Subject: Robot for moving wheeled dollies

Hello,

We rent small transport robots to warehouses and online shops. We need a low-deck carrier that drives under a loaded dolly, raises it and takes it away. We would buy 100 a year. Our customers' staff are mostly untrained, and the robots get knocked, leaned on and run over gritty floors.

The dollies are 600 x 400 mm and are entered from a short end. Their undersides are 132 to 137 mm above the floor, with 290 mm clear between the castors. A loaded dolly weighs up to 120 kg, stands up to 700 mm high, and may have its centre 50 mm to one side. Raise it within 5 seconds, with the castors at least 20 mm clear.

It should carry that load at 1 m/s. The lanes are tight, so it must also move off sideways and turn on the spot. Floor joints put up to 5 mm under one wheel. We want six hours on a charge, and charging without anyone plugging it in.

Please stay within 1,150 mm long, 450 mm wide, 1,000 mm high and 70 kg. Staff work it standing, so screen and stop button must be at least 650 mm above the floor. It must suit ISO 3691-4 and stop within 0.5 m of a stop command, fully laden. It should take a 250 N push at the top and a 400 N knock on the end that enters the dolly, without damage.

Our depots have hand tools only. They must be able to renew worn running surfaces without taking the body apart.

We can pay about 12,000 euros each at that volume.

Regards,
Fleet purchasing

The designer's answer:

**What the dolly leaves us**

The lowest dolly is 132 mm up and the castors leave 290 mm. I set the lowered deck at 122 mm and 262 mm wide. With a 2 mm rubber mat on it, that leaves 8 mm above and 14 mm each side. With the tray 20 mm above the floor and 3 mm sheet, only 96 mm is left inside for wheels, motors and lift.

The battery and the controls cannot share that space, and the screen has to be at standing height anyway. So the robot is a long tongue with a tower at one end. The tower is 400 mm wide. It holds the battery on a shelf, the electronics on a plate and the screen on a sloping roof.

The load is 120 kg, or 1,177 N. With the robot's 60 kg, the drives move 180 kg.

**Going sideways under a low deck**

Two driven wheels with castors cannot move sideways. Steered wheels can, but a 100 mm wheel leaves 19 mm under the deck plate for its steering bearing and drive. Four Mecanum wheels need no steering, so I use those: 100 mm across, each with eight rollers at 45 degrees.

Each gearmotor is 135 mm long without its shaft, and two end to end do not fit in 241 mm. Each therefore lies across the tongue, one ahead of the axle and one behind, and drives through an AT5 belt on 81 mm centres.

- Speed: 240 rpm x 20/25 = 192 rpm, which is 1.0 m/s.
- Force: 2.1 N m x 25/20 x 0.97 = 2.5 N m a wheel, so 200 N from four.
- Need: 3% rolling resistance is 53 N, and 0.5 m/s² takes 90 N. Together that is 143 N.

**Four wheels on an uneven floor**

Mecanum steering needs all four wheels loaded. Springs lose here. The tip wheels carry about 85 N each empty and 460 N laden, so a spring that gives 5 mm empty sinks 27 mm laden, more than the floor clearance.

Instead, one axle rocks on a pin by 2 degrees each way. Over the 178 mm tip track that is 6 mm. The other axle is fixed and takes the roll, so it must be the wide one. The tower pair is 336 mm apart and carries about 840 N laden. The contact wanders some 17 mm along the rollers, so it resists 840 x 0.151 = 127 N m. A load 50 mm off centre asks for 59 N m. The narrow pair would give only 67 N m.

The off-centre load brings a tower wheel to about 600 N. With the contact 50 mm beyond the bearing, the 12 mm axle sees 600 x 50 / 170 = 177 MPa, reversed every turn. In a hard sideways stop one wheel can take the pair's whole 840 N for a moment, which is 247 MPa. The sharp bearing shoulder adds to that, so the axles are 42CrMo4. Their life isn't shown yet: the fatigue strength at that shoulder, and the radius it needs, have to be worked out.

**Raising 120 kg with one small motor**

The moving deck adds about 7 kg, so the lift raises 1,246 N. Cranks with a 20 mm throw would need 25 N m at mid-stroke and would hold nothing without a brake. Four Tr12 x 3 screws need 1,246 x 0.003 / (2π x 0.3) = 2.0 N m altogether, and they lock themselves.

One belt turns all four bronze nuts, which costs less than four motors and keeps the deck level. The motor gives 1.6 N m, and 2.0 x 20/30 / 0.95 = 1.4 N m is needed. At 200 rpm the nuts raise the deck 10 mm/s, so 40 mm takes 4 seconds.

The worst screw takes about 720 N. Two steel posts in acetal sleeves take the side loads and form the end stops. Skirts and an apron cover the gap under the deck through the whole stroke.

**A tongue that carries, a tower that is leaned on**

The tray is one bent sheet of 3 mm S355. The load bends it by about 98 N m at the lift block nearer the nose. Its two 96 mm walls alone see 11 MPa.

Two 25 mm square 6061 posts carry the tower. If one takes the whole 250 N, the moment at the shelf bolt hole is 250 x 0.70 = 175 N m, or 86 MPa. Sideways, the upper post bolt's 9 mm hole sees 250 x 0.724 = 181 N m, or 109 MPa. 6061-T6 yields at 240 MPa.

On its wheels alone, an empty robot pushed at the tower's top would tip outward at roughly 115 N; laden, only at about 630 N. Two feet of 30 x 10 mm 6061 bar under the tray therefore reach 100 mm beyond the outer face, 10 mm off the floor. They bring the limit to 590 x 0.46 / 0.88 = 308 N, and the 2 degrees of tilt before they touch cost at most 20 N of it. At 250 N they carry (250 x 0.88 - 590 x 0.17) / 0.29 = 413 N. One foot alone would see 413 x 108 / 500 = 89 MPa.

The tower covers have about 1 m² of 2 mm sheet. In aluminium they weigh 5.5 kg. Steel would add 10 kg and use up the whole mass margin.

**What 100 a year pays for**

The price rules out tools for most pieces. Tray, deck, covers and brackets are laser-cut and bent. Beams, bridges, lift blocks and feet are milled from 6061, and axles, hubs, screws and nuts are turned. The floor camera's shroud is printed in PA12. Only the roller tyre gets a mould, because 32 a robot makes 3,200 a year.

Motors are bought brushed 42 mm planetary units with brake and encoder. Bearings, belts, pulleys, scanner, computer and safety controller are bought too.

**Stopping, seeing and charging**

A safety scanner sits upside down with its window in a slot 127 to 175 mm above the floor and sees about 250 degrees round the tower. The robot therefore travels tower first at full speed, and the scanner's stopping field is counted from the ends of the feet. Nose first it is held to 0.3 m/s, and sideways to 0.15 m/s.

The stop circuit opens two contactors in series, and both also cut the brake supply. The brakes give 0.15 x 21 x 25/20 / 0.05 = 79 N a wheel, or 315 N. That is 1.75 m/s² laden, and 0.29 m from 1 m/s.

The 25.6 V, 30 Ah pack holds 768 Wh, which is 128 W for six hours. Two contacts in the tower's outer face charge it at a dock that reaches in over the feet.

**Cables, assembly and service**

The raised deck carries no wires. Two ducts take the tip drives' leads along the tongue, power in one and signals in the other. The leads of the lift and the nose sensors run along the tray's floor. The loom then climbs between the posts behind the battery.

The axles are built on the bench, lowered into the tray and screwed through its walls. The feet are screwed on from below. Lift, posts, back panel, shelf, electronics and battery follow, then the other covers and last the deck with its mat.

Each roller turns on a tube held by one M3 through bolt, and comes out from below. The tower gearmotors drop out through a floor hatch.

**Check against the brief**

- Dolly fit: met, 8 mm above with the mat on and 14 mm each side.
- Lift: met, 27 mm clear under the highest dolly against 20, in 4 s against 5.
- 120 kg, 50 mm off centre: met standing and in steady travel as to tipping, 59 against 127 N m; the axles' life is open.
- 1 m/s: met by calculation. Sideways and turning on the spot: met by the wheels, at 0.15 m/s sideways.
- 5 mm under one wheel: met standing, since all four wheels stay down up to 6 mm, or 5 mm with both tip contacts at their innermost. Climbing a sharp 5 mm edge takes up to 600 x 0.48 = 290 N, against 200 N rated and 400 N peak, and is to be tested. Sideways the edge meets 22 mm rollers, which is harder; that force has to be worked out.
- Size: met without side feet, about 1,104 x 404 x 883 mm over the outward feet, screw heads, lenses and buttons. Side feet miss the 450 mm width at rest.
- Mass: met by estimate, 60 kg with the mat and the outward feet. Side feet, added scanners and any larger pack must stay within the 10 kg left.
- Controls: met, the screen's lower edge is at 761 mm and the stop button at 842, against 650.
- Six hours: missed in non-stop laden travel, at 53 W for the wheels and about 84 W for electronics and brake coils: 137 W before losses, against 128. The buyer has to give the share of such travel; then the pack must be sized to it and tested. Charging without a plug: met, given a dock.
- Stop within 0.5 m: 0.29 m of braking plus the reaction time, to be tested.
- ISO 3691-4: missed while nose and flanks have no safety scanner; the rest is to be assessed.
- 250 N at the top: missed. The posts hold it, and outward the feet do too, by calculation, but sideways the robot can tip over first. 400 N on the nose: to be tested.
- Running surfaces: met, with hand tools from below.
- Gritty floors: not shown. The roller bushes have no seals, so their wear is to be tested.
- 12,000 euros: not costed; parts and assembly have to be priced before release. The single mould, brushed motors, bent sheet and single lift motor serve it; the feet, added scanners and any larger pack count against it.

Of these weak spots I accept only the last:

- **Tipping.** Pushed sideways at the tower's top, an empty robot starts to tip at 420 x 0.151 / 0.88 = 72 N. Laden, such a push lifts a tower wheel at 127 / 0.88 = 144 N, or at 77 N with the load 50 mm off centre. The outward feet don't help here. Even 70 kg on a 450 mm base holds only 687 x 0.225 / 0.88 = 176 N, so side feet must swing out wider at rest; how far has to be worked out and agreed with the buyer. Folded in for travel they don't help, so there the sideways miss stays open: the buyer must be asked whether the 250 N applies in travel too.
- **Sideways stops.** A full brake stop with the load 50 mm off centre can lift a tower wheel. At 0.3 m/s the energy would be about 8 J. The sideways limit of 0.15 m/s leaves 2 J, but this needs a test.
- **Deck grip.** Only friction holds the dolly. Full braking needs a coefficient of 0.18, or about 0.5 with a nearly empty dolly, which painted steel can't be trusted to give. That is why the deck has its rubber mat, whose grip is to be tested.
- **Nose-first travel.** It relies on range and ultrasonic sensors and low speed, not on the safety scanner. More safety scanners must cover the nose and both flanks, also with a dolly aboard, whose sides overhang any contact edge on the tongue by 69 mm; their places, their view past the castors and their price have to be worked out.
- **Battery access.** The pack slides out sideways, but only after 18 screws, the shell and a clamp are off.

The model that follows has neither the side feet nor the added scanners yet. I hold back its release until both are in, the first four points are tested and the open checks are settled.

design.py (build123d, millimetres) builds the pieces and their assembly, and ends with product, the parts list, where each made piece names the folder of its shop programs. Its other words: bodies: what moves as one, the first standing still; joins: how the copies of a body hold; joints: a tree, each at 0 in the pose drawn; stops: copies that meet at the end of a range; couples: gears, screws, belts and cables; rolls: how it runs on the floor; cables: drawn only; order: each copy with the way it comes from, and how far; show: about six seconds of the product at work; along: threaded on before the wire is fixed; carries: the load of its use; yearly: how many are made in a year; spec: the ratings, loads, sizes and flows of such a product; drives: what moves each axis; tools: tool points with their payload. Part 1 of 5:

FILE: design.py
"""Low-deck dolly carrier: four Mecanum wheels, a screw lift in the tongue, battery and controls in the tower.

x runs from the tower's outer face to the nose, y across, z up from the floor.
"""
import math
from collections import namedtuple
from functools import cache

from build123d import *


def sin(degrees):
    return math.sin(math.radians(degrees))


def cos(degrees):
    return math.cos(math.radians(degrees))


def tan(degrees):
    return math.tan(math.radians(degrees))


def setback(angle, t):
    """From a bend's outer corner to where the sheet is flat; every inside radius is one thickness."""
    return 2 * t * tan(angle / 2)


def at(point, normal, across=None):
    return Plane(origin=point, z_dir=normal, x_dir=across).location


SIDES = (1, -1)
UP, DOWN, FORE, AFT = (0, 0, 1), (0, 0, -1), (-1, 0, 0), (1, 0, 0)  # it travels tower first
ON, UNDER = (Align.CENTER, Align.CENTER, Align.MIN), (Align.CENTER, Align.CENTER, Align.MAX)
THIN, THICK = 2, 3  # sheet
LEAD_IN = 0.5
EDGE_BREAK = 0.3  # the cut edges of covers and chassis sheets are brushed or tumbled to this radius before coating; drawn square
PITCH = {2.5: 0.45, 3: 0.5, 4: 0.7, 5: 0.8, 6: 1, 8: 1.25}
CLEAR = {2.5: 2.9, 3: 3.4, 4: 4.5, 5: 5.5, 6: 6.6, 8: 9}
CLINCH_HOLE = {3: 4.2, 4: 5.4, 5: 6.4}
SINK, COUNTERBORE = 2.24, 10  # ISO 10642 head, in diameters; for ISO 4762 M5
TAP_DEPTH = {4: 8, 5: 11, 6: 15}

# Tower
TOWER_L, TOWER_HALF, TOWER_H = 260, 200, 880
FACET = 104
FACE_HALF = TOWER_HALF - FACET
SKIRT_Z, EAVE_Z, SLOPE = 18, 755, 32
RIDGE_X = (TOWER_H - EAVE_Z) / tan(SLOPE)
SLOT_Z0, SLOT_Z1, SLOT_X = 127, 175, 212
NOTCH_W, NOTCH_Z, NOTCH_ALONG = 40, 71, 117
WINDOW_W, WINDOW_H, WINDOW_Z, WINDOW_X, WINDOW_ALONG, WINDOW_EAR = 41, 38, 683, 197, 78, 24
RANGE_FACE, RANGE_LENS_D, RANGE_DEEP = (33, 30), 26, 22
EDGE_SCREW_X, EDGE_SCREW_Z = 248, (103, 199, 499, 799)
SHELF_SCREW_X, SHELF_SCREW_Z = 120, 189
ROOF_SCREW_X, ROOF_SCREW_Z, EAVE_SCREW_Z = 128, 817, 742
FACE_SCREW_Y = 74
LIP = 20  # flat of a flange that takes a screw
SEAM, SEAM_Z = 0.5, 850  # between back panel and top panel
DISPLAY_L, DISPLAY_W, DISPLAY_RISE, DISPLAY_ALONG = 198, 156, 4, 110
DISPLAY_RIM, DISPLAY_DEEP = 11, 26
STOP_ALONG, BUTTON_Y, STOP_D, STOP_RISE, STOP_COLLAR, STOP_TRAVEL = 164, 140, 37, 27, 8, 4
BUTTON_ALONG, BUTTON_HOLE = (145, 185), 22.3  # reset and power, on the far side
RIDGE_MID, BREAKER_Y, RELEASE_Y, SOUNDER_Y = 228, -55, 5, 55  # flush in the ridge
BREAKER_BODY, BREAKER_ROCKER, BREAKER_SCREW, BREAKER_POLES = (38, 64, 47), (19, 32), 24, (20, 16)
ANTENNA_ALONG, ANTENNA_D, ANTENNA_H, ANTENNA_STUD, ANTENNA_STUD_L = 95, 46, 4, 12, 12  # beside the display and no higher, on the far side
CONTACT_Y, CONTACT_Z, CONTACT_D, CONTACT_BUSH_D, CONTACT_SPIGOT, CONTACT_BORE = 64, 78, 20, 26, 9, 6.2
DOLLY_SENSOR_Y, DOLLY_SENSOR_Z, DOLLY_SENSOR_D = 160, 142, 18

# Tongue
DECK_X0, DECK_HALF, DECK_Z, DECK_SKIRT_Z = 265, 131, 122, 58
MAT_T, MAT_EDGE, MAT_HOLE = 2, 4, 10  # rubber on the deck, so that the dolly doesn't slide when the brakes fall in
SKIRT_END_X, SKIRT_END_L, SKIRT_END_ANGLE = 873, 11, 15  # the skirt's end turns in to the plane of the tray's facet, so a castor slides past it
APRON_X, APRON_Z, APRON_HALF, APRON_GAP = 885, 76, 119.5, 3  # shuts the deck's end over the whole stroke
TRAY_Z, TRAY_HALF, CORNER_X, TRAY_END = 20, 123.5, 890, 937
FLOOR_Z, INSIDE = TRAY_Z + THICK, TRAY_HALF - THICK
DROP_FIT = 0.2  # at each end of what is lowered between the walls
SPAN = INSIDE - DROP_FIT
LEDGE_D, LEDGE_L, FORK_W = 5, 8, 5.1  # dowels in the walls, and the forks that drop onto them
WALL_X0, WALL_Z, EAR_Z = 36, 116, 152
NOSE_X, NOSE_HALF, NOSE_Z0, NOSE_Z1 = 1002, 34, 46, 121
LID_Z = NOSE_Z1 - THIN
NOSE_TAB, NOSE_SCREW_Y, NOSE_SCREW_Z, NOSE_SENSOR_Z = 38, 40, (94, 106), 86
TIP_NOTCH_ALONG, TIP_NOTCH_H = 34, 46
SONAR_D, SONAR_T, SONAR_SCREW = 43, 12, 10
TOWER_SONAR_Z, TIP_SONAR_Z = 96, 87
SONAR_BACK, TIP_SONAR_BACK = 27, 16
EARTH_X, EARTH_Z = 391, 35
GROMMET_X, GROMMET_HOLE = 116, 10
LIMIT_X, LIMIT_Z, LIMIT_SCREW, LIMIT_RISE = 281, (63, 90), 10, 2
HATCH, HATCH_LAP, HATCH_SCREW = (198, 196), (6, 16), (160, 212)  # the tower's two gearmotors drop out through it
FOOT_X, FOOT_Y, FOOT_W, FOOT_T, FOOT_SCREW_X = (-100, 80), 74, 30, 10, (20, 70)  # 10 off the floor; they catch the robot when it is pushed outward at the top

# Wheels
WHEEL_R, TOWER_AXLE_X, TIP_AXLE_X = 50, 190, 790
TOWER_TRACK, TIP_TRACK = 168, 89  # from the middle
ROLLERS, ROLLER_CIRCLE, ROLLER_ANGLE = 8, 39, 45
TYRE_L, TYRE_END_R, SLEEVE_D, SLEEVE_BORE, PIN_D, PIN_L, PIN_BORE = 47.4, 7.8, 10, 6.5, 6, 51, 3.2
ROLLER_BUSH, ROLLER_PLAY = (PIN_D, 8, 8, 12), 0.4  # bore, outside, length, flange
BUSH_RIM = 1  # a composite bush's wall and flange
SLEEVE_L = PIN_L - 2 * BUSH_RIM - ROLLER_PLAY
SLEEVE_GROOVES, SLEEVE_GROOVE_W, SLEEVE_GROOVE_D = (-13, 0, 13), 3, 8.5  # key the tyre
HUB_D, HUB_HALF, HUB_SPIGOT, HUB_PCD, HUB_RECESS_D, HUB_RECESS = 40, 23.5, 22, 31, 17, 6
PLATE_R, TAB_ROOT, TAB_R, TAB_RELIEF = 29, 30, 4, 4
RUN_FIT, SLIP_FIT = 0.04, 0.03  # off the shaft
JOURNAL_FIT = 0.01  # k6 in a bearing's turning inner ring; its outer ring slides in an H7 seat

# Wheel drives, measured along the axle from the middle of the robot
AXLE_D, AXLE_BODY_D, AXLE_START = 12, 16, 9.5
BEARING_D, BEARING_W, BEARING_SHOULDER = 28, 8, 24  # 6001
CHEEK_T, CHEEK_R, CHEEK_TOP, CHEEK_SCREW, CHEEK_AT, GROOVE = 12, 24, 29, 17, 13, 2
RING_L, RING_BORE, CHEEK_TAP, AXLE_TAP = 3.5, 12.1, 12, 8.5
WHEEL_TO_CHEEK = HUB_HALF + THIN + RING_L + CHEEK_T
WHEEL_TO_END = HUB_HALF + THIN - HUB_RECESS
END_WASHER_BORE, END_WASHER_D, END_WASHER_T = 5.3, 15, 2  # DIN 7349; it bridges the hub's bore
KEY_W, KEY_DEPTH, KEYWAY_R, PULLEY_KEY_L, HUB_KEY_L = 4, 2.5, 7.8, 16, 20  # DIN 6885 A
CLIP = {12: (11.5, 1, 1.1), 20: (19, 1.2, 1.3)}  # DIN 471: groove, thickness, groove width
BELT_PITCH, BELT_TOOTH = 5, 1.2
Belt = namedtuple("Belt", "width back land root tip groove")  # back and land lie each side of the pitch line; a groove's mouth, floor and depth
T5, AT5 = Belt(10, 0.6, 0.4, 2.6, 1.7, (3.4, 1.8, 1.95)), Belt(16, 0.9, 0.6, 3.5, 2.4, (4.1, 2.7, 1.3))  # the lift's, and the wheels'
PULLEY_AT, WHEEL_PULLEY_L, PULLEY_HUB, PULLEY_L, PULLEY_FLANGE = 26, 21, 8, 23, 1.5
PULLEY_KEY_AT, BELT_MID = PULLEY_AT + WHEEL_PULLEY_L / 2, (PULLEY_HUB + PULLEY_L) / 2
MOTOR_TEETH, AXLE_TEETH, NUT_TEETH, WHEEL_BELT_TEETH, LIFT_BELT_TEETH = 20, 25, 30, 55, 243
LIFT_PULLEY_HUB_D, NUT_PULLEY_HUB_D = 26, 34
GEAR_D, GEAR_L, MOTOR_D, MOTOR_L, BRAKE_L, ENCODER_L = 42, 43, 38, 64, 16, 12
PILOT_D, GEAR_PCD, SHAFT_D, SHAFT_L = 22, 32, 12, 26
FLANGE_T, FLANGE_R, TONGUE_L, TONGUE_HALF, TONGUE_SCREW = 5, 22, 45, 17, (35, 9)  # carries a gearmotor, and slides on the motor plate
CHEEK_END, TAKE_UP = 57, 2  # a belt is laid on slack and drawn to 125 N a strand
MOTOR_AT = CHEEK_AT + CHEEK_T - FLANGE_T
SHAFT_KEY_AT = PULLEY_KEY_AT - MOTOR_AT
OUTLET_Y, OUTLET_Z, OUTLET_X = 23.5, -91, 4  # where a motor's two leads leave it

# The wide tower axle is fixed and takes the roll; the narrow tip axle rocks
BEAM_Z = WHEEL_R + CHEEK_TOP - GROOVE
SEAT = 8  # from a beam's underside to the heads of its screws
TOWER_BEAM_T, TOWER_BEAM_SCREW_Y, DOWEL_D, DOWEL_L = 20, 100, 6, 20
BEAM_TAPER_Y, BEAM_TAPER = 106, 5  # the ends narrow from here, by degrees, and stand over 1 clear of the notches in the walls
TOWER_BEAM_HALF, ROCKER_HALF = (track - WHEEL_TO_CHEEK + CHEEK_T + 2 for track in (TOWER_TRACK, TIP_TRACK))
MEMBER_T, MEMBER_Z1, MEMBER_SCREW_Z, MEMBER_SCREW_Y, MEMBER_LEAD_IN = 12, SLOT_Z0 - THICK, (95, 113), 36, 2
MEMBER_GAP, MEMBER_AT = 62, BEAM_Z + TOWER_BEAM_T / 2  # the posts bear on the rear member's face
MEMBER_X = [TOWER_AXLE_X - s * (MEMBER_GAP + MEMBER_T) / 2 for s in SIDES]
MEMBER_WINDOW_AT, MEMBER_WINDOW = (72, 106), (52, 16)
ROCK, ROCKER_T, ROCKER_WING, ROCKER_EAR, ROCKER_BOSS, ROCKER_H = 2, 12, 50, 28, 24, 38
PIVOT_Z, PIVOT_D, PIVOT_L, PIVOT_FIT, PIVOT_PLAY = 103, 12, 144, 0.05, 0.4
ROCKER_BUSH = (PIVOT_D, 14, 12, 20)  # bore, outside, length, flange
BRIDGE_GAP, BRIDGE_Z0, BRIDGE_FOOT, BRIDGE_SCREW_Z, BRIDGE_LEDGE_Z, BRIDGE_WINDOW_Y, BRIDGE_WINDOW = 112, 76, (78, 96), (93, 108), 81.5, 35, (26, 12)
BRIDGE_HALF, ROCKER_L = BRIDGE_GAP / 2 + MEMBER_T, BRIDGE_GAP - 2 * BUSH_RIM - PIVOT_PLAY
BRIDGE_X = [TIP_AXLE_X - s * (BRIDGE_GAP + MEMBER_T) / 2 for s in SIDES]
ARCH = (BEAM_Z + ROCKER_T - PIVOT_Z) * cos(ROCK) + ROCKER_WING * sin(ROCK)  # the bridges' underside, from the pivot: the rocker's wings stop on it
GUARD_Y, GUARD_W, GUARD_Z, GUARD_SCREW_Y, GUARD_SCREW_Z = 86, 66, (25, 109), 16, 97
CORNER_R = 6
WELL_HALF, WELL_Y = 46, 58

# Lift
STROKE, LIFT_X, LIFT_Y, LEAD = 40, (325, 660), 85, 3
LIFT_BEAM_W, LIFT_BEAM_T, LIFT_BEAM_L, LIFT_BEAM_RECESS = 40, 10, 200, 3
LIFT_BEAM_Z = DECK_Z - THICK - LIFT_BEAM_T
DECK_SCREW = (24, 110)
BLOCK_W, BLOCK_T, BLOCK_Z, BLOCK_SCREW_X, BLOCK_SCREW_Z, BLOCK_LEDGE_Z, BLOCK_BORE = 46, 26, 46, 13, 63, 61, 33
RADIAL_D, RADIAL_W = 37, 9  # 6904, two on each nut: the upper carries the load, and the pair takes the belt's pull
SPINDLE_D, SPINDLE_CORE, SPINDLE_L, SPINDLE_FLATS, SPINDLE_NECK, SPINDLE_TAP = 12, 8.5, 70, 9, 4, 7  # Tr12 x 3, DIN 103
SPINDLE_RELIEF, SPINDLE_RELIEF_D, SPINDLE_RUN_OUT, SPINDLE_ROOT_W, NUT_ROOT, NUT_ROOT_W = 4.5, 8.4, -7, 0.95, 12.5, 1.1
NUT_D, NUT_COLLAR_D, NUT_COLLAR_H, NUT_TAIL, NUT_THREAD_L, NUT_BORE, NUT_FLAT, NUT_FLAT_W = 20, 25, 10, 4, 24, 13, 9.2, 6
THREAD_CHAMFER = 2  # 45 degrees, to past the root at both ends of screw and nut, so that no turn runs out to a feather
NUT_COLLAR_Z = BLOCK_T  # over the block's underside
NUT_TOP = NUT_COLLAR_Z + NUT_COLLAR_H + PULLEY_L
LIFT_PULLEY_Z = BLOCK_Z + NUT_COLLAR_Z + NUT_COLLAR_H
NUT_GROOVE_Z = LIFT_BEAM_Z + LIFT_BEAM_RECESS + SPINDLE_RUN_OUT + LEAD / 2 - BLOCK_Z  # half a lead from the screw's groove
GUIDE_D, GUIDE_HEAD_D, GUIDE_HEAD_H, GUIDE_PLAY = 16, 22, 3, 0.15
GUIDE_BODY_D, GUIDE_SPIGOT_D, GUIDE_SPIGOT_L, GUIDE_FLANGE_D, GUIDE_FLANGE_T, GUIDE_PCD = 26, 24, 4, 45, 5, 36
GUIDE_H = LIFT_BEAM_Z - BLOCK_Z - BLOCK_T
GUIDE_L = GUIDE_H + GUIDE_SPIGOT_L + STROKE + LIFT_BEAM_RECESS
LIFT_MOTOR_X, LIFT_MOTOR_Y, BEVEL_W, BEVEL_H, BEVEL_DROP = 490, -93, 46, 48, 27
SADDLE_Z, SADDLE_HALF, SADDLE_Y, SADDLE_FOOT_X, SADDLE_FOOT_Y = 75, 54, (-116, -58), 69, (-102, -72)
IDLER_X, IDLER_D, IDLER_W, IDLER_POST_D, IDLER_SLOT = 36, 32, 10, 17, 8  # 6201
NECK, NECK_L, NECK_RECESS = 6, 4, (9.5, 1.5)  # the square under a carriage bolt's head, DIN 603, and its room in the post
IDLER_H = LIFT_PULLEY_Z + BELT_MID - IDLER_W / 2 - SADDLE_Z - THICK
DUCT_X, DUCT_Y, DUCT_W, DUCT_H = (306, 678), 41, 32, 14

# Inside the tower
POST, POST_Z, POST_BOLT_Z = 25, (80, 874), (94, 138)
POST_X, POST_Y = TOWER_L - THIN - POST / 2, INSIDE - POST / 2
POST_FACE = POST_X - POST / 2
SHELF_BOLT_Z, PANEL_SCREW_Z, RIDGE_SCREW_Z = 162, (560, 798), 862
BAFFLE_X, BAFFLE_HALF, BAFFLE_ANGLE, BAFFLE_WING, BAFFLE_SCREWS = 124, 45, 30, 171, (60, 140)
FLOOR_HOLE_X, FLOOR_HOLE, CABLE_HOLE_R = 137, (16, 56), 4
TRIM_T, TRIM_LIP, TIE_W, TIE_T, TIE_SLOT, TIE_PITCH, TIE_X = 1, 2.5, 3.6, 1.2, (5, 6), 24, (375, 610)
SCANNER_X, SCANNER_L, SCANNER_W, SCANNER_H, HOOD_D, HOOD_NECK, HOOD_H = 64, 108, 104, 106, 104, 90, 46
SCANNER_SCREW_Y, SCANNER_SCREW_Z, SCANNER_FOOT_X, SCANNER_FOOT_Y = 37, (202, 262), 104, 69
SHELF_TOP = SLOT_Z1 + THIN
BATTERY_L, BATTERY_W, BATTERY_H, CLAMP_W, CLAMP_SCREW_X, CLAMP_SCREW_Y = 106, 220, 225, 50, 15, 126
PAD, PAD_SQUEEZE = (46, 16, 10), 3.5  # sponge, which takes up 2 either way in the pack's height
CLAMP_H, CLAMP_HALF = BATTERY_H + PAD[2] - PAD_SQUEEZE, BATTERY_W / 2 + 0.5 - THIN
BATTERY_PLAY, CHOCK_W, CHOCK_Y, CHOCK_SCREW = 0.5, 32, 100, (14, 9)
BATTERY_X = POST_FACE - BATTERY_L / 2
CHOCK_X = POST_FACE - BATTERY_L - BATTERY_PLAY
CAMERA_X, SHROUD_L, SHROUD_W, SHROUD_H, SHROUD_WALL, SHROUD_SCREWS = 50, 66, 94, 55, 2.5, (38, 108)
CAMERA_W, CAMERA_H, CAMERA_SCREW, LENS_D = 29, 24, 11, 14
LIGHT_L, LIGHT_W, LIGHT_HOLE, LIGHT_SCREWS, LIGHT_BOSS, LIGHT_PORT = 56, 84, 32, (46, 74), 7, (0, 34)
PANEL_HALF, PANEL_Z, PANEL_SLOT_Z, PANEL_SLOT = 166, (445, 808), 677, (180, 18)
BOARD_T, BOARD_CORNER, STANDOFF_H, VOLTS = 1.6, 3, 8, 25.6
CONTROLLER, CONTROLLER_HOLES, CONTROLLER_Z, CONTROLLER_PITCH = (60, 100), (52, 92), 500, 65
CONTROLLER_PORTS = {"supply": (-10, 42), "motor": (-8, -40), "encoder": (13, -43), "speed": (6, 17.5), "bus in": (25.5, 32), "bus out": (25.5, 12.5), "low": (25, -19), "high": (25, -32)}
POWER, POWER_HOLES, POWER_POSTS, POWER_AT = (156, 96), (148, 88), ((-16, 14), (22, -18)), (83, 740)
POWER_PORTS = {"battery": (-58, 38), "charge": (-60, -36), "contactors": (-23, 38), "precharge": (30, 42), "chopper": (60, 42), **{f"drive {k}": (6 + 14 * k, 9) for k in range(5)},
               **{f"aux {k}": (-22 + 12 * k, -8) for k in range(6)}, "bus": (52, -8), "button": (-47, -3), "converter": (-42, -16), "earth": (64, -39),
               "release": (-28, -39), "brakes": (-3, -39), "controllers": (14, -39), **{f"sensor {k}": (-32 + 15 * k, -27) if k < 7 else (-72 + 15 * k, -39) for k in range(9)}}
COMPUTER, COMPUTER_SCREWS, COMPUTER_AT = (128, 96, 44), (140, 76), (-86, 740)
RAIL_L, RAIL_W, RAIL_H, RAIL_Z, RAIL_SCREW = 320, 35, 7.5, 617, 152  # EN 60715
RAIL_DEVICES = {"Brake chopper": (126, 35, 70), "Converter": (90, 32, 92), "Contactor": (50, 45, 62), "Safety controller": (-67, 90, 92), "Network switch": (-129, 30, 74)}  # place, width, depth
RAIL_DEVICE_H, CONTACTOR_PITCH, TERMINAL_Y, TERMINAL_STEP = 88, 47, 34, 14

# Sockets and terminals of the bought units
PLUG_D, PLUG_H, PLUG_PITCH = 8, 4, 11
COMPUTER_PORTS = {name: Pos(20 * k - 50, -33, COMPUTER[2]) for k, name in enumerate(("antenna", "display", "camera", "network", "supply", "bus"))}
DISPLAY_PORTS = {name: at((40, 22 * s, -DISPLAY_DEEP), DOWN) for s, name in zip(SIDES, ("video", "supply"))}
SCANNER_PORTS = {name: Pos(20, 22 * k - 22, SCANNER_H) for k, name in enumerate(("supply", "safety", "network"))}
RANGE_PORT, SONAR_PORT, CAMERA_PORT = at((0, 0, -RANGE_DEEP), DOWN), at((0, 0, 0), DOWN), at((CAMERA_W / 2, 0, CAMERA_H / 2), AFT)
RANGE_LINK = at((0, -PLUG_PITCH, -RANGE_DEEP), DOWN)  # on to the next sensor
BREAKER_PORTS = {(side, pole): at((side * BREAKER_POLES[0] / 2, pole * BREAKER_POLES[1] / 2, -THIN - BREAKER_BODY[2]), DOWN) for side in SIDES for pole in SIDES}
BATTERY_SOCKET, BATTERY_SOCKET_AT = (24, 32, 18), (-BATTERY_L / 2, -70, BATTERY_H - 30)
GAUGE_PORT = at((-BATTERY_L / 2, -38, BATTERY_SOCKET_AT[2]), FORE)
STOP_DEEP, BUTTON_DEEP, DOLLY_SENSOR_L, LIMIT_T, CONTACT_L = 45, 34, 22, 8, 22
LUG = {4: (4.3, 8, 1.6, 14, 4.2, 2.6, 7), 6: (6.4, 10, 1.7, 18, 5.5, 3.8, 8)}  # by stud: hole, palm, thickness, reach, tube, bore, crimp


# Belts: wheels are (x, y, pitch radius) in anticlockwise order; an idler on the belt's back has a negative radius
def pitch_r(teeth):
    return teeth * BELT_PITCH / math.tau


def belt_legs(wheels):
    """For each wheel: the heading on which the belt arrives, the angle that it turns there, and the straight run that follows."""
    runs = [(math.atan2(b[1] - a[1], b[0] - a[0]), math.dist(a[:2], b[:2]), b[2] - a[2]) for a, b in zip(wheels, wheels[1:] + wheels[:1])]
    runs = [(way - math.asin(step / span), math.sqrt(span**2 - step**2)) for way, span, step in runs]
    return [(runs[k - 1][0], (way - runs[k - 1][0]) % math.copysign(math.tau, wheels[k][2]), run) for k, (way, run) in enumerate(runs)]


def belt_marks(wheels):
    """How far along the belt it meets each wheel, and last the first wheel again; a tooth lies at 0, in the middle of the first wheel's wrap."""
    legs = belt_legs(wheels)
    marks = [-wheels[0][2] * legs[0][1] / 2]
    for wheel, (_, turn, run) in zip(wheels, legs):
        marks.append(marks[-1] + wheel[2] * turn + run)
    return marks


def belt_point(wheels, along, out):
    marks = belt_marks(wheels)
    along = (along - marks[0]) % (marks[-1] - marks[0]) + marks[0]
    k = max(i for i in range(len(wheels)) if marks[i] <= along)
    (x, y, r), (way, turn, _) = wheels[k], belt_legs(wheels)[k]
    arc = min(along - marks[k], r * turn)
    way, run = way + arc / r, along - marks[k] - arc
    return x + (r + out) * math.sin(way) + run * math.cos(way), y - (r + out) * math.cos(way) + run * math.sin(way)


def belt_phase(wheels, k):
    """The angle at which a tooth of the belt lies on wheel k."""
    x, y = belt_point(wheels, math.ceil(belt_marks(wheels)[k] / BELT_PITCH) * BELT_PITCH, 0)
    return math.degrees(math.atan2(y - wheels[k][1], x - wheels[k][0]))


def taut(layout, teeth, slack, tight):
    """The setting, between slack and tight, at which a belt of so many teeth is taut."""
    for _ in range(40):
        marks = belt_marks(layout(middle := (slack + tight) / 2))
        slack, tight = (middle, tight) if marks[-1] - marks[0] < teeth * BELT_PITCH else (slack, middle)
    return middle


def wheel_belt(centres):
    return [(0, 0, pitch_r(AXLE_TEETH)), (centres, 0, pitch_r(MOTOR_TEETH))]


def lift_belt(idler_y):
    nut, idler = pitch_r(NUT_TEETH), -IDLER_D / 2 - T5.back
    return [(LIFT_X[1], -LIFT_Y, nut), (LIFT_X[1], LIFT_Y, nut), (LIFT_X[0], LIFT_Y, nut), (LIFT_X[0], -LIFT_Y, nut),
            (LIFT_MOTOR_X - IDLER_X, idler_y, idler), (LIFT_MOTOR_X, LIFT_MOTOR_Y, pitch_r(MOTOR_TEETH)), (LIFT_MOTOR_X + IDLER_X, idler_y, idler)]


MOTOR_X = taut(wheel_belt, WHEEL_BELT_TEETH, 60, 100)
MOTOR_PHASE = belt_phase(wheel_belt(MOTOR_X), 1)
REBATE_X = math.floor(MOTOR_X - TONGUE_L - TAKE_UP)
IDLER_Y = taut(lift_belt, LIFT_BELT_TEETH, -110, -60)
LIFT_WHEELS = lift_belt(IDLER_Y)


# Where things sit. A screw's place is the face under its head, with z toward the driver.
def grid(pitch, z=0):
    return [Pos(i * pitch[0] / 2, j * pitch[1] / 2, z) for i in SIDES for j in SIDES]


def ring(diameter, z=0, count=4, start=45):
    return [Rot(0, 0, start + 360 * k / count) * Pos(diameter / 2, 0, z) for k in range(count)]


def on(frames, *places):
    return [frame * place for frame in frames for place in places]


def behind(screws, depth):
    """The far face of what the screws go through, facing away."""
    return on(screws, Pos(0, 0, -depth) * FLIP)


def facet(side, along, z):
    return at((along * cos(45), side * (FACE_HALF + along * sin(45)), z), (-1, side, 0), (1, side, 0))


def wall(side, x, z):
    return at((x, side * TRAY_HALF, z), (0, side, 0), AFT)


FLIP, HALF_TURN = Rot(180, 0, 0), Rot(0, 0, 180)
ROOF = Plane((0, 0, EAVE_Z), (cos(SLOPE), 0, sin(SLOPE)), (-sin(SLOPE), 0, cos(SLOPE)))
PANEL = at((POST_FACE - THIN, 0, 0), FORE, (0, -1, 0))

# The four drives: name, axle, side, half track, hand. The top rollers form an X.
WHEELS = [("tower right", TOWER_AXLE_X, 1, TOWER_TRACK, -1), ("tower left", TOWER_AXLE_X, -1, TOWER_TRACK, 1),
          ("tip right", TIP_AXLE_X, 1, TIP_TRACK, 1), ("tip left", TIP_AXLE_X, -1, TIP_TRACK, -1)]
DRIVES = [at((x, 0, WHEEL_R), (0, side, 0), (-side, 0, 0)) for _, x, side, _, _ in WHEELS]
HUBS = [drive * Pos(0, 0, wheel[3]) * HALF_TURN for drive, wheel in zip(DRIVES, WHEELS)]
ROLLER_AT = [hub * spoke * Rot(-wheel[4] * ROLLER_ANGLE, 0, 0) for hub, wheel in zip(HUBS, WHEELS) for spoke in ring(2 * ROLLER_CIRCLE, 0, ROLLERS, 0)]
INNER_CHEEKS = on(DRIVES, Pos(0, 0, CHEEK_AT))
OUTER_CHEEKS = [drive * Pos(0, 0, wheel[3] - WHEEL_TO_CHEEK) for drive, wheel in zip(DRIVES, WHEELS)]
MOTORS = on(DRIVES, Pos(MOTOR_X, 0, MOTOR_AT))
MOTOR_SHAFTS = on(MOTORS, Rot(0, 0, math.remainder(MOTOR_PHASE, 360 / MOTOR_TEETH)))
MOTOR_PULLEYS = on(MOTOR_SHAFTS, Pos(0, 0, PULLEY_AT - MOTOR_AT))
AXLE_PULLEYS = on(DRIVES, Pos(0, 0, PULLEY_AT) * HALF_TURN)
CHEEK_HOLES = [at((s * CHEEK_SCREW, CHEEK_TOP, CHEEK_T / 2), (0, 1, 0)) for s in SIDES]
TONGUE_HOLES = [Pos(-TONGUE_SCREW[0], s * TONGUE_SCREW[1], 0) * FLIP for s in SIDES]
TOWER_BEAM = Pos(TOWER_AXLE_X, 0, BEAM_Z)
BEAM_SIDES = [at((-s * MEMBER_GAP / 2, 0, MEMBER_AT - BEAM_Z), (-s, 0, 0), (0, -s, 0)) for s in SIDES]
MEMBERS = on([TOWER_BEAM], *on(BEAM_SIDES, Pos(0, 0, MEMBER_T / 2)))
MEMBER_SINKS = [Pos(s * TOWER_BEAM_SCREW_Y, 0, MEMBER_T / 2) for s in SIDES]
BEAM_TAPS = on(BEAM_SIDES, *(Pos(s * TOWER_BEAM_SCREW_Y, 0, 0) for s in SIDES))
MEMBER_HOLES = [at((s * SPAN, z - MEMBER_AT, 0), (s, 0, 0)) for s in SIDES for z in MEMBER_SCREW_Z] + [at((s * MEMBER_SCREW_Y, MEMBER_Z1 - MEMBER_AT, 0), (0, 1, 0)) for s in SIDES]
BRIDGE_HOLES = [at((s * SPAN, z - PIVOT_Z, 0), (s, 0, 0)) for s in SIDES for z in BRIDGE_SCREW_Z]
BRIDGE_FORKS = [at((s * (TRAY_HALF - LEDGE_L), BRIDGE_Z0 - PIVOT_Z, 0), (0, -1, 0), (s, 0, 0)) for s in SIDES]
BRIDGE_GUARD_HOLES = [Pos(s * GUARD_Y + i * GUARD_SCREW_Y, GUARD_SCREW_Z - PIVOT_Z, 0) for s in SIDES for i in SIDES]
GUARDS = [Pos(TIP_AXLE_X, s * GUARD_Y, 0) for s in SIDES]
GUARD_HOLES = [at((-s * BRIDGE_GAP / 2, i * GUARD_SCREW_Y, GUARD_SCREW_Z), (-s, 0, 0)) for s in SIDES for i in SIDES]

POST_TAPS = [at((s * POST / 2, 0, z), (s, 0, 0)) for s in SIDES for z in PANEL_SCREW_Z] + [at((POST / 2, 0, RIDGE_SCREW_Z), AFT)]
BLOCK_TOP_HOLES = [*ring(GUIDE_PCD, BLOCK_T), *(Pos(0, s * DUCT_Y, BLOCK_T) for s in SIDES)]
BLOCK_END_HOLES = [at((i * BLOCK_SCREW_X, s * SPAN, BLOCK_SCREW_Z - BLOCK_Z), (0, s, 0)) for s in SIDES for i in SIDES]
BLOCK_FORKS = [at((0, s * (TRAY_HALF - LEDGE_L), 0), DOWN, (0, s, 0)) for s in SIDES]
BLOCK_FORK_DEPTH, BRIDGE_FORK_DEPTH = BLOCK_LEDGE_Z + LEDGE_D / 2 - BLOCK_Z, BRIDGE_LEDGE_Z + LEDGE_D / 2 - BRIDGE_Z0
BLOCKS = [Pos(x, 0, BLOCK_Z) for x in LIFT_X]
LIFT_BEAMS = [Pos(x, 0, LIFT_BEAM_Z) for x in LIFT_X]
NUTS = [Pos(x, y, BLOCK_Z) * Rot(0, 0, math.remainder(belt_phase(LIFT_WHEELS, k), 360 / NUT_TEETH)) for k, (x, y, _) in enumerate(LIFT_WHEELS[:4])]
NUT_PULLEYS = on(NUTS, Pos(0, 0, NUT_COLLAR_Z + NUT_COLLAR_H))
BEVEL = Pos(LIFT_MOTOR_X, LIFT_MOTOR_Y, SADDLE_Z)
LIFT_SHAFT = BEVEL * Rot(0, 0, belt_phase(LIFT_WHEELS, 5))
LIFT_PULLEY = LIFT_SHAFT * Pos(0, 0, LIFT_PULLEY_Z - SADDLE_Z)
LIFT_MOTOR = BEVEL * at((0, BEVEL_W / 2, -BEVEL_DROP), (0, -1, 0), UP)
IDLERS = [Pos(LIFT_MOTOR_X - s * IDLER_X, IDLER_Y, SADDLE_Z + THICK) for s in SIDES]

WINDOWS = [at((0, 0, WINDOW_Z), FORE, (0, 1, 0)), *(facet(s, WINDOW_ALONG, WINDOW_Z) for s in SIDES), *(at((WINDOW_X, s * TOWER_HALF, WINDOW_Z), (0, s, 0), AFT) for s in SIDES)]
NOSE_WINDOW = at((NOSE_X, 0, NOSE_SENSOR_Z), AFT, (0, 1, 0))
WINDOW_SCREWS = [Pos(s * WINDOW_EAR, 0, 0) for s in SIDES]
TIP_FACETS = [at((CORNER_X + TIP_NOTCH_ALONG * cos(45), s * (TRAY_HALF - TIP_NOTCH_ALONG * sin(45)), TIP_SONAR_Z), (1, s, 0), (1, -s, 0)) for s in SIDES]
SONARS = on([facet(s, NOTCH_ALONG, TOWER_SONAR_Z) for s in SIDES], Pos(0, 0, -SONAR_BACK)) + on(TIP_FACETS, Pos(0, 0, -TIP_SONAR_BACK))
SONAR_SCREWS = [Pos(s * SONAR_SCREW, 0, 0) for s in SIDES]
DISPLAY = ROOF.location * Pos(DISPLAY_ALONG, 0, 0)
DISPLAY_STUDS = grid((DISPLAY_L - DISPLAY_RIM, DISPLAY_W - DISPLAY_RIM))
STOP = ROOF.location * Pos(STOP_ALONG, -BUTTON_Y, 0)
BUTTONS = [ROOF.location * Pos(along, BUTTON_Y, 0) for along in BUTTON_ALONG]
BREAKER, RELEASE, SOUNDER = (Pos(RIDGE_MID, y, TOWER_H) for y in (BREAKER_Y, RELEASE_Y, SOUNDER_Y))
BREAKER_HOLES = [Pos(0, s * BREAKER_SCREW, 0) for s in SIDES]
ANTENNA = ROOF.location * Pos(ANTENNA_ALONG, BUTTON_Y, 0)
CONTACTS = [at((0, s * CONTACT_Y, CONTACT_Z), FORE, UP) for s in SIDES]
DOLLY_SENSORS = [at((TOWER_L, s * DOLLY_SENSOR_Y, DOLLY_SENSOR_Z), AFT) for s in SIDES]
LIMITS = [wall(-1, LIMIT_X, z) for z in LIMIT_Z]
SHROUD = Pos(CAMERA_X, 0, FLOOR_Z)
LIGHT = SHROUD * Pos(0, 0, SHROUD_H - SHROUD_WALL - LIGHT_BOSS) * FLIP
BOARD_Z = STANDOFF_H - THIN
CONTROLLERS = [PANEL * Pos((k - 2) * CONTROLLER_PITCH, CONTROLLER_Z, BOARD_Z) for k in range(5)]
POWER_BOARD = PANEL * Pos(*POWER_AT, BOARD_Z)
COMPUTER_PLACE = PANEL * Pos(*COMPUTER_AT, 0)
DEVICES = {name: [PANEL * Pos(x - k * CONTACTOR_PITCH, RAIL_Z, 0) for k in range(2 if name == "Contactor" else 1)] for name, (x, _, _) in RAIL_DEVICES.items()}
BATTERY = Pos(BATTERY_X, 0, SHELF_TOP)
SCANNER = Pos(SCANNER_X, 0, SHELF_TOP)
SCANNER_BACK = SCANNER_X + SCANNER_L / 2

EDGE_SCREWS = [at((EDGE_SCREW_X, s * TOWER_HALF, z), (0, s, 0)) for s in SIDES for z in EDGE_SCREW_Z]
SHELF_SCREWS = [p for s in SIDES for p in (at((SHELF_SCREW_X, s * TOWER_HALF, SHELF_SCREW_Z), (0, s, 0)), at((0, s * FACE_SCREW_Y, SHELF_SCREW_Z), FORE))]
ROOF_SCREWS = [p for s in SIDES for p in (at((ROOF_SCREW_X, s * TOWER_HALF, ROOF_SCREW_Z), (0, s, 0)), at((0, s * FACE_SCREW_Y, EAVE_SCREW_Z), FORE))]
SKIRT_SCREWS = [at((0, s * FACE_SCREW_Y, EDGE_SCREW_Z[0]), FORE) for s in SIDES]
SHELL_SCREWS = EDGE_SCREWS + SHELF_SCREWS + ROOF_SCREWS + SKIRT_SCREWS
PANEL_SCREWS = [at((TOWER_L, s * POST_Y, z), AFT) for z in PANEL_SCREW_Z for s in SIDES]
RIDGE_SCREWS = [at((TOWER_L, s * POST_Y, RIDGE_SCREW_Z), AFT) for s in SIDES]
PLATE_SCREWS = behind(PANEL_SCREWS, 2 * THIN + POST)
SHELF_BOLTS = [at((TOWER_L, s * POST_Y, SHELF_BOLT_Z), AFT) for s in SIDES]
POST_BOLTS = [wall(s, POST_X, z) for s in SIDES for z in POST_BOLT_Z]
MEMBER_SCREWS = [wall(s, x, z) for s in SIDES for x in MEMBER_X for z in MEMBER_SCREW_Z]
BRIDGE_SCREWS = [wall(s, x, z) for s in SIDES for x in BRIDGE_X for z in BRIDGE_SCREW_Z]
BLOCK_SCREWS = [wall(s, x + i * BLOCK_SCREW_X, BLOCK_SCREW_Z) for s in SIDES for x in LIFT_X for i in SIDES]
LEDGES = [wall(s, x, z) for s in SIDES for xs, z in (([POST_X], POST_Z[0] - LEDGE_D / 2), (LIFT_X, BLOCK_LEDGE_Z), (BRIDGE_X, BRIDGE_LEDGE_Z)) for x in xs]
EARTH_SCREW = wall(-1, EARTH_X, EARTH_Z)
LIMIT_SCREWS = on(LIMITS, *(Pos(s * LIMIT_SCREW, 0, 0) for s in SIDES))
NOSE_SCREWS = [at((TRAY_END - THICK - THIN, s * NOSE_SCREW_Y, z), FORE) for s in SIDES for z in NOSE_SCREW_Z]
GROMMETS = [*(wall(s, GROMMET_X, TOWER_SONAR_Z) for s in SIDES), at((TRAY_END, 0, NOSE_SENSOR_Z), AFT)]
SADDLE_SCREWS = [Pos(LIFT_MOTOR_X + s * SADDLE_FOOT_X, y, TRAY_Z) * FLIP for s in SIDES for y in SADDLE_FOOT_Y]
HATCH_PLACE = Pos(TOWER_AXLE_X, 0, TRAY_Z) * FLIP
HATCH_SCREWS = on([HATCH_PLACE], *grid(HATCH_SCREW, THIN))
FEET = [Pos(0, s * FOOT_Y, TRAY_Z) * FLIP for s in SIDES]
FOOT_HOLES = [Pos(x, 0, FOOT_T) for x in FOOT_SCREW_X]
FOOT_SCREWS = on(FEET, *FOOT_HOLES)
SHROUD_FEET = on([SHROUD], *grid(SHROUD_SCREWS, THICK))
DECK_SCREWS = on(LIFT_BEAMS, *grid(DECK_SCREW, LIFT_BEAM_T + THICK))
DUCT_SCREWS = [Pos(x, s * DUCT_Y, BLOCK_Z + BLOCK_T + THIN) for s in SIDES for x in LIFT_X]
FLOOR_SCREWS = [Pos(x, s * MEMBER_SCREW_Y, SLOT_Z0) for s in SIDES for x in MEMBER_X]
BAFFLE_FEET = [Pos(BAFFLE_X + u * sin(BAFFLE_ANGLE) + 14 * cos(BAFFLE_ANGLE), s * (BAFFLE_HALF + u * cos(BAFFLE_ANGLE) - 14 * sin(BAFFLE_ANGLE)), SLOT_Z0 + THIN) for s in SIDES for u in BAFFLE_SCREWS]
SCANNER_FEET = [Pos(SCANNER_FOOT_X, s * SCANNER_FOOT_Y, SHELF_TOP + THIN) for s in SIDES]
SCANNER_SCREWS = [at((SCANNER_BACK + THIN, s * SCANNER_SCREW_Y, z), AFT) for s in SIDES for z in SCANNER_SCREW_Z]
CLAMPS = [BATTERY, BATTERY * HALF_TURN]
CLAMP_HOLES = [Pos(s * CLAMP_SCREW_X, CLAMP_SCREW_Y, THIN) for s in SIDES]
CLAMP_SCREWS = on(CLAMPS, *CLAMP_HOLES)
CHOCKS = [Pos(CHOCK_X, s * CHOCK_Y, SHELF_TOP) for s in SIDES]
CHOCK_HOLES = [Pos(-CHOCK_SCREW[0], s * CHOCK_SCREW[1], THIN) for s in SIDES]
CHOCK_SCREWS = on(CHOCKS, *CHOCK_HOLES)
BOARD_SCREWS = on(CONTROLLERS, *grid(CONTROLLER_HOLES, BOARD_T)) + on([POWER_BOARD], *grid(POWER_HOLES, BOARD_T), *(Pos(*post, BOARD_T) for post in POWER_POSTS))
COMPUTER_FEET = on([COMPUTER_PLACE], *grid(COMPUTER_SCREWS, THIN))
RAIL_SCREWS = [PANEL * Pos(s * RAIL_SCREW, RAIL_Z, 1) for s in SIDES]


# Features that many pieces share; they work on the part being built
def bend(sheet, start, end, angle, t):
    """Bends the sheet that stands t thick on a plane along start-end, with the flange on the left of that line; a positive angle folds it up. Gives the flange's plane: x along the bend, y away from it."""
    a, b = sheet.from_local_coords(start), sheet.from_local_coords(end)
    edge, up = Plane(a, (b - a).normalized(), sheet.z_dir), sheet.z_dir
    axis = Axis(a + up * (2 * t if angle > 0 else -t), edge.x_dir * (1 if angle > 0 else -1))
    add(Solid.revolve(Face(Wire.make_polygon([a, b, b + up * t, a + up * t])), abs(angle), axis))
    origin, normal = Vertex(a).rotate(axis, abs(angle)), Vertex(a + up).rotate(axis, abs(angle))
    return Plane(Vector(origin), edge.x_dir, Vector(normal) - Vector(origin))


def flange(sheet, start, end, angle, length, t, corner=3):
    """A bend and a plain leg with round corners."""
    leg = bend(sheet, start, end, angle, t)
    with BuildSketch(leg) as outline:
        Rectangle(math.dist(start, end), length, align=Align.MIN)
        if corner:
            fillet(outline.vertices().group_by(Axis.Y)[-1], corner)
    extrude(outline.sketch, amount=t)
    return leg


def holes(places, d, reach=12):
    with Locations(*places):
        Hole(d / 2, reach)


def tapped(places, d, depth):
    """Blind threads, drilled three pitches deeper."""
    with Locations(*places):
        Cylinder(d / 2, depth, align=UNDER, mode=Mode.SUBTRACT)
        Cylinder((d - PITCH[d]) / 2, depth + 3 * PITCH[d], align=UNDER, mode=Mode.SUBTRACT)


def seat(places, d, depth):
    """A bore with a lead-in."""
    with Locations(*places):
        Cylinder(d / 2, depth, align=UNDER, mode=Mode.SUBTRACT)
        Cone(d / 2, d / 2 + LEAD_IN, LEAD_IN, align=UNDER, mode=Mode.SUBTRACT)


def sunk(places, d, depth):
    with Locations(*places):
        Cylinder(CLEAR[d] / 2, depth, align=UNDER, mode=Mode.SUBTRACT)
        Cone(CLEAR[d] / 2, SINK * d / 2, (SINK * d - CLEAR[d]) / 2, align=UNDER, mode=Mode.SUBTRACT)


def forks(places, depth):
    """Slots that drop onto the walls' dowels; each opens along its place's x."""
    with BuildSketch(*places) as slots:
        SlotCenterPoint((LEDGE_L / 2, 0), (0, 0), FORK_W)
    extrude(slots.sketch, amount=-depth, mode=Mode.SUBTRACT)


def tie_slots(place):
    """A row across the risers, for the ties that carry the loom."""
    with Locations(place):
        with GridLocations(TIE_PITCH, 0, 8, 1):
            Box(*TIE_SLOT, 4 * THIN, mode=Mode.SUBTRACT)


def turned(*outline):
    """Revolves an outline of (diameter, z) about z."""
    with BuildSketch(Plane.XZ) as half:
        Polygon(*[(d / 2, z) for d, z in outline], align=None)
    revolve(half.sketch, Axis.Z)


def disc(d, z0, z1, mode=Mode.ADD):
    with Locations((0, 0, min(z0, z1))):
        Cylinder(d / 2, abs(z1 - z0), align=ON, mode=mode)


# ---------------------------------------------------------------- Tower covers
def window_cuts(places):
    with Locations(*places):
        Box(WINDOW_W, WINDOW_H, 4 * THIN, mode=Mode.SUBTRACT)
    holes(on(places, *WINDOW_SCREWS), CLEAR[2.5], 2 * THIN)


@cache
def make_shell():
    back = setback(45, THIN)
    eave, shoulder, top = EAVE_Z - SKIRT_Z, EAVE_Z + FACET * tan(SLOPE) - SKIRT_Z, TOWER_H - SKIRT_Z
    slant, side = FACET / cos(45) - 2 * back, TOWER_L - FACET - back
    with BuildPart() as shell:
        face = Plane.YZ
        with BuildSketch(face):
            with Locations((0, SKIRT_Z)):
                Rectangle(FACE_HALF - back, eave, align=(Align.MAX, Align.MIN))
        extrude(amount=THIN)
        corner = bend(face, (back - FACE_HALF, SKIRT_Z), (back - FACE_HALF, EAVE_Z), 45, THIN)
        with BuildSketch(corner):
            Polygon((0, 0), (eave, 0), (shoulder, slant), (0, slant), align=None)
            with Locations((NOTCH_Z - SKIRT_Z, NOTCH_ALONG - back)):
                Rectangle(SLOT_Z1 - NOTCH_Z, NOTCH_W, align=(Align.MIN, Align.CENTER), mode=Mode.SUBTRACT)
        extrude(amount=THIN)
        with BuildSketch(bend(corner, (0, slant), (shoulder, slant), 45, THIN)) as flank:
            Polygon((0, 0), (shoulder, 0), (top, RIDGE_X - FACET - back), (top, side), (0, side), align=None)
            fillet(flank.vertices().group_by(Axis.Y)[-1], 2 * THIN)
        extrude(amount=THIN)
        mirror(about=Plane.XZ)
        with BuildSketch(Plane.XZ):  # the scanner looks out here
            with Locations((0, (SLOT_Z0 + SLOT_Z1) / 2)):
                RectangleRounded(2 * SLOT_X, SLOT_Z1 - SLOT_Z0, 2 * THIN)
        extrude(amount=TOWER_HALF + THIN, both=True, mode=Mode.SUBTRACT)
        Box(4 * THIN, SEAM, SLOT_Z0, align=ON, mode=Mode.SUBTRACT)  # the skirt's two halves meet here
        with Locations(*[(0, s * FOOT_Y, SKIRT_Z) for s in SIDES]):  # the skirt slides over the feet
            Box(4 * THIN, FOOT_W + 2, 2 * (TRAY_Z + 1 - SKIRT_Z), mode=Mode.SUBTRACT)
        window_cuts(WINDOWS)
        holes(SHELL_SCREWS, CLEAR[4], 2 * THIN)
        holes(CONTACTS, CONTACT_BUSH_D + 1)
    return shell.part


@cache
def make_top_panel():
    start = THIN / cos(SLOPE) + setback(90 - SLOPE, THIN)
    ridge, level = RIDGE_X / cos(SLOPE) - setback(SLOPE, THIN), TOWER_L - RIDGE_X - setback(SLOPE, THIN) - 2 * THIN
    nose, half, fold = FACE_HALF - 3.5, TOWER_HALF - THIN - 0.5, TOWER_HALF - 3 * THIN
    shoulder, lip_end = (fold - nose) / cos(SLOPE), ridge - 12
    with BuildPart() as panel:
        slope = ROOF.offset(-THIN)
        with BuildSketch(slope):
            Polygon((start, 0), (ridge, 0), (ridge, half), (lip_end + THIN, half), (lip_end + THIN, fold), (shoulder, fold), (start, nose + start * cos(SLOPE)), align=None)
        extrude(amount=THIN)
        flange(slope, (shoulder + THIN, fold), (lip_end, fold), -90, LIP + THIN, THIN)
        mirror(about=Plane.XZ)
        flange(slope, (start, -nose), (start, nose), SLOPE - 90, LIP, THIN)
        flat = flange(slope, (ridge, half), (ridge, -half), -SLOPE, level, THIN, 0)
        flange(flat, (0, level), (2 * half, level), -90, TOWER_H - SEAM_Z - 2 * THIN, THIN, 0)
        with Locations(DISPLAY):
            Box(DISPLAY_L - 2 * DISPLAY_RIM + 1, DISPLAY_W - 2 * DISPLAY_RIM + 1, 4 * THIN, mode=Mode.SUBTRACT)
        holes(on([DISPLAY], *DISPLAY_STUDS), CLEAR[3], THIN)
        holes([STOP, *BUTTONS, RELEASE, SOUNDER], BUTTON_HOLE)
        holes([ANTENNA], ANTENNA_STUD + 0.3)
        with Locations(BREAKER):
            Box(*(size + 1 for size in BREAKER_ROCKER), 4 * THIN, mode=Mode.SUBTRACT)
        holes(on([BREAKER], *BREAKER_HOLES), CLEAR[3])
        holes(ROOF_SCREWS, CLINCH_HOLE[4])
        holes(RIDGE_SCREWS, CLEAR[5])
    return panel.part


@cache
def make_back_panel():
    half, top = TOWER_HALF - 3 * THIN, SEAM_Z - SEAM
    with BuildPart() as panel:
        back = Plane.YZ.offset(TOWER_L - THIN)
        with BuildSketch(back):
            with Locations((0, SKIRT_Z)):
                Rectangle(2 * half, top - SKIRT_Z, align=(Align.CENTER, Align.MIN))
            RectangleRounded(2 * TRAY_HALF + 2, 2 * WALL_Z + 4, THIN, mode=Mode.SUBTRACT)  # the tongue passes here
        extrude(amount=THIN)
        flange(back, (-half, SKIRT_Z), (-half, top), -90, LIP - THIN, THIN)
        flange(back, (half, top), (half, SKIRT_Z), -90, LIP - THIN, THIN)
        holes(EDGE_SCREWS, CLINCH_HOLE[4])
        holes(PANEL_SCREWS + SHELF_BOLTS, CLEAR[5])
        holes(DOLLY_SENSORS, DOLLY_SENSOR_D + 0.3)
    return panel.part

# ---------------------------------------------------------------- Chassis and tongue
@cache
def make_tray():
    fold, foot = TRAY_HALF - 2 * THICK, TRAY_Z + 2 * THICK
    front, end, corner = THIN + 2 * THICK, TRAY_END - 2 * THICK, CORNER_X - setback(45, THICK)
    end_half, facet_l = TRAY_HALF - (TRAY_END - CORNER_X) - 2, (TRAY_END - CORNER_X - 1) / cos(45) - setback(45, THICK)
    bay, slot, mouth = MEMBER_GAP / 2 + DROP_FIT, AXLE_BODY_D / 2 + 4, MEMBER_LEAD_IN
    notch = [(bay + mouth, MEMBER_Z1), (bay, MEMBER_Z1 - mouth), (bay, BEAM_Z), (slot, BEAM_Z), (slot, WHEEL_R - slot)]
    top = [(WALL_X0, MEMBER_Z1), *[(TOWER_AXLE_X - x, z) for x, z in notch], *[(TOWER_AXLE_X + x, z) for x, z in notch[::-1]], (POST_FACE + 0.5, MEMBER_Z1),
           (POST_FACE + 0.5, EAR_Z), (POST_FACE + POST - 0.5, EAR_Z), (POST_FACE + POST - 0.5, WALL_Z), (corner, WALL_Z)]
    with BuildPart() as tray:
        floor = Plane.XY.offset(TRAY_Z)
        with BuildSketch(floor):
            Polygon((front, 0), (end, 0), (end, CORNER_X + TRAY_HALF - end), (CORNER_X + 2 * THICK, fold), (WALL_X0 - THICK, fold), (front, FACE_HALF - 4), align=None)
        extrude(amount=THICK)
        side = bend(floor, (WALL_X0, fold), (corner, fold), 90, THICK)
        with BuildSketch(side):  # the tower beam drops into the notch and rests on its shoulders
            Polygon((0, 0), *[(x - WALL_X0, z - foot) for x, z in top], (corner - WALL_X0, 0), align=None)
        extrude(amount=THICK)
        with BuildSketch(bend(side, (corner - WALL_X0, WALL_Z - foot), (corner - WALL_X0, 0), 45, THICK)):
            Rectangle(WALL_Z - foot, facet_l, align=Align.MIN)
            with Locations((WALL_Z - LID_Z, THICK)):  # the corner bracket's lid lies on this
                Rectangle(LID_Z - FLOOR_Z - 0.5, facet_l - THICK, align=Align.MIN)
            with Locations((WALL_Z - TIP_SONAR_Z, TIP_NOTCH_ALONG - setback(45, THICK))):
                Rectangle(TIP_NOTCH_H, NOTCH_W, mode=Mode.SUBTRACT)
        extrude(amount=THICK)
        with Locations((TIP_AXLE_X, WELL_Y, TRAY_Z)):  # the wheel's well runs through the bend
            Box(2 * WELL_HALF, TRAY_HALF, 2 * THICK, align=(Align.CENTER, Align.MIN, Align.MIN), mode=Mode.SUBTRACT)
        mirror(about=Plane.XZ)
        flange(floor, (front, 6 - FACE_HALF), (front, FACE_HALF - 6), 90, WALL_Z - foot, THICK)
        flange(floor, (end, end_half), (end, -end_half), 90, LID_Z - foot, THICK, 0)
        with Locations(SHROUD):  # the floor camera looks through here
            Box(SHROUD_L - 2 * SHROUD_WALL, SHROUD_W - 2 * SHROUD_WALL, 4 * THICK, mode=Mode.SUBTRACT)
        with BuildSketch(Plane(HATCH_PLACE)):
            RectangleRounded(*HATCH, 2 * CORNER_R)
        extrude(amount=-THICK, mode=Mode.SUBTRACT)
        holes(MEMBER_SCREWS + BRIDGE_SCREWS + BLOCK_SCREWS, CLEAR[5], THICK)
        holes(LEDGES, LEDGE_D, THICK)
        holes(POST_BOLTS, CLEAR[8])
        holes([EARTH_SCREW, *NOSE_SCREWS], CLEAR[4])
        holes(LIMIT_SCREWS, CLEAR[3])
        holes(LIMITS + GROMMETS, GROMMET_HOLE)
        holes(CONTACTS, CONTACT_SPIGOT + 0.3)
        holes(SKIRT_SCREWS + SHROUD_FEET + HATCH_SCREWS, CLINCH_HOLE[4])
        holes(FOOT_SCREWS, CLINCH_HOLE[4], FOOT_T + 2 * THICK)
        sunk(SADDLE_SCREWS, 4, THICK)
    return tray.part


@cache
def make_hatch():
    with BuildPart() as hatch:
        with BuildSketch():
            RectangleRounded(*(size + 2 * lap for size, lap in zip(HATCH, HATCH_LAP)), 2 * CORNER_R)
        extrude(amount=THIN)
        holes(grid(HATCH_SCREW), CLEAR[4])
    return hatch.part


@cache
def make_foot():
    """A flat bar under the tray's floor; z = 0 is its upper face."""
    with BuildPart() as foot:
        with BuildSketch():
            with Locations((sum(FOOT_X) / 2, 0)):
                RectangleRounded(FOOT_X[1] - FOOT_X[0], FOOT_W, CORNER_R)
        extrude(amount=FOOT_T)
        sunk(FOOT_HOLES, 4, FOOT_T)
    return foot.part


@cache
def make_deck():
    """Skirts and apron stay below the tray's rim at full lift, and leave less than 6 between them at the corners."""
    fold, end, drop = DECK_HALF - 2 * THICK, APRON_X - 2 * THICK, DECK_Z - DECK_SKIRT_Z - 2 * THICK
    length = SKIRT_END_X - DECK_X0
    with BuildPart() as deck:
        top = Plane.XY.offset(DECK_Z - THICK)
        with BuildSketch(top):
            Polygon((DECK_X0, 0), (end, 0), (end, fold), (DECK_X0, fold), align=None)
        extrude(amount=THICK)
        skirt = bend(top, (DECK_X0, fold), (SKIRT_END_X, fold), -90, THICK)
        with BuildSketch(skirt) as outline:
            Rectangle(length, drop, align=Align.MIN)
            fillet(outline.vertices().sort_by_distance((0, drop, 0))[0], THICK)
        extrude(amount=THICK)
        flange(skirt, (length, drop), (length, 0), -SKIRT_END_ANGLE, SKIRT_END_L, THICK, 2)
        mirror(about=Plane.XZ)
        flange(top, (end, APRON_HALF), (end, -APRON_HALF), -90, DECK_Z - APRON_Z - 2 * THICK, THICK)
        sunk(DECK_SCREWS, 4, THICK)
    return deck.part


@cache
def make_nose():
    """Front, cheeks and tabs are one strip, which takes a knock to the tray; the top folds over them."""
    root_half = TRAY_HALF - (TRAY_END - CORNER_X)
    taper = math.degrees(math.atan2(root_half - NOSE_HALF, NOSE_X - TRAY_END))
    half, fold, rim = NOSE_HALF - setback(90 - taper, THIN), LID_Z - THIN, LID_Z - 2 * THIN
    slant = (NOSE_X - TRAY_END) / cos(taper) - setback(90 - taper, THIN) - setback(90 + taper, THIN)
    length, wide = NOSE_X - TRAY_END - THIN, root_half - 2 * THIN
    start = NOSE_HALF + 2 * THIN * tan(taper)
    with BuildPart() as nose:
        front = Plane.YZ.offset(NOSE_X - THIN)
        with BuildSketch(front):
            Polygon((0, NOSE_Z0), (half, NOSE_Z0), (half, rim), (half - THIN, rim), (half - THIN, fold), (0, fold), align=None)
        extrude(amount=THIN)
        cheek = bend(front, (half, rim), (half, NOSE_Z0), taper - 90, THIN)
        with BuildSketch(cheek):
            Rectangle(rim - NOSE_Z0, slant, align=Align.MIN)
            with Locations((0, THIN)):
                Rectangle(LID_Z - rim - SEAM, slant - 2 * THIN, align=(Align.MAX, Align.MIN))
        extrude(amount=THIN)
        flange(cheek, (0, slant), (rim - NOSE_Z0, slant), -90 - taper, NOSE_TAB, THIN)
        with BuildSketch(bend(front, (0, fold), (half - THIN, fold), -90, THIN)):
            Polygon((0, 0), (start, 0), (wide, (wide - start) / tan(taper)), (wide, length), (0, length), align=None)
        extrude(amount=THIN)
        mirror(about=Plane.XZ)
        window_cuts([NOSE_WINDOW])
        holes(NOSE_SCREWS, CLINCH_HOLE[4])
    return nose.part


@cache
def make_corner_bracket():
    """Its top is the lid of the tongue's end. Its wings hold the two ultrasonic sensors"""
    face, sensor = TRAY_END - THICK, SONARS[2].position
    apex, back = sensor.Y - (face - sensor.X), setback(45, THIN)
    z0, z1, neck = TIP_SONAR_Z - 12, LID_Z - 7, apex - back - THIN
    root, edge, half = face - 2 * THIN, APRON_X + APRON_GAP, APRON_HALF - 0.5
    rear = CORNER_X + TRAY_HALF - root
    with BuildPart() as bracket:
        middle = Plane.YZ.offset(face - THIN)
        with BuildSketch(middle):
            Polygon((0, z0), (apex - back, z0), (apex - back, z1), (neck, z1), (neck, LID_Z - THIN), (0, LID_Z - THIN), align=None)
        extrude(amount=THIN)
        with BuildSketch(bend(middle, (0, LID_Z - THIN), (neck, LID_Z - THIN), -90, THIN)):
            Polygon((0, 0), (rear, 0), (half, half - rear), (half, root - edge), (0, root - edge), align=None)
        extrude(amount=THIN)
        flange(middle, (apex - back, z1), (apex - back, z0), -45, (face - sensor.X) / cos(45) + SONAR_SCREW + 4, THIN)
        mirror(about=Plane.XZ)
        holes(NOSE_SCREWS, CLEAR[4])
        holes(GROMMETS[2:], GROMMET_HOLE + 4)
        holes(SONARS[2:], PLUG_D + 2)
        holes(on(SONARS[2:], *SONAR_SCREWS), CLEAR[3])
    return bracket.part
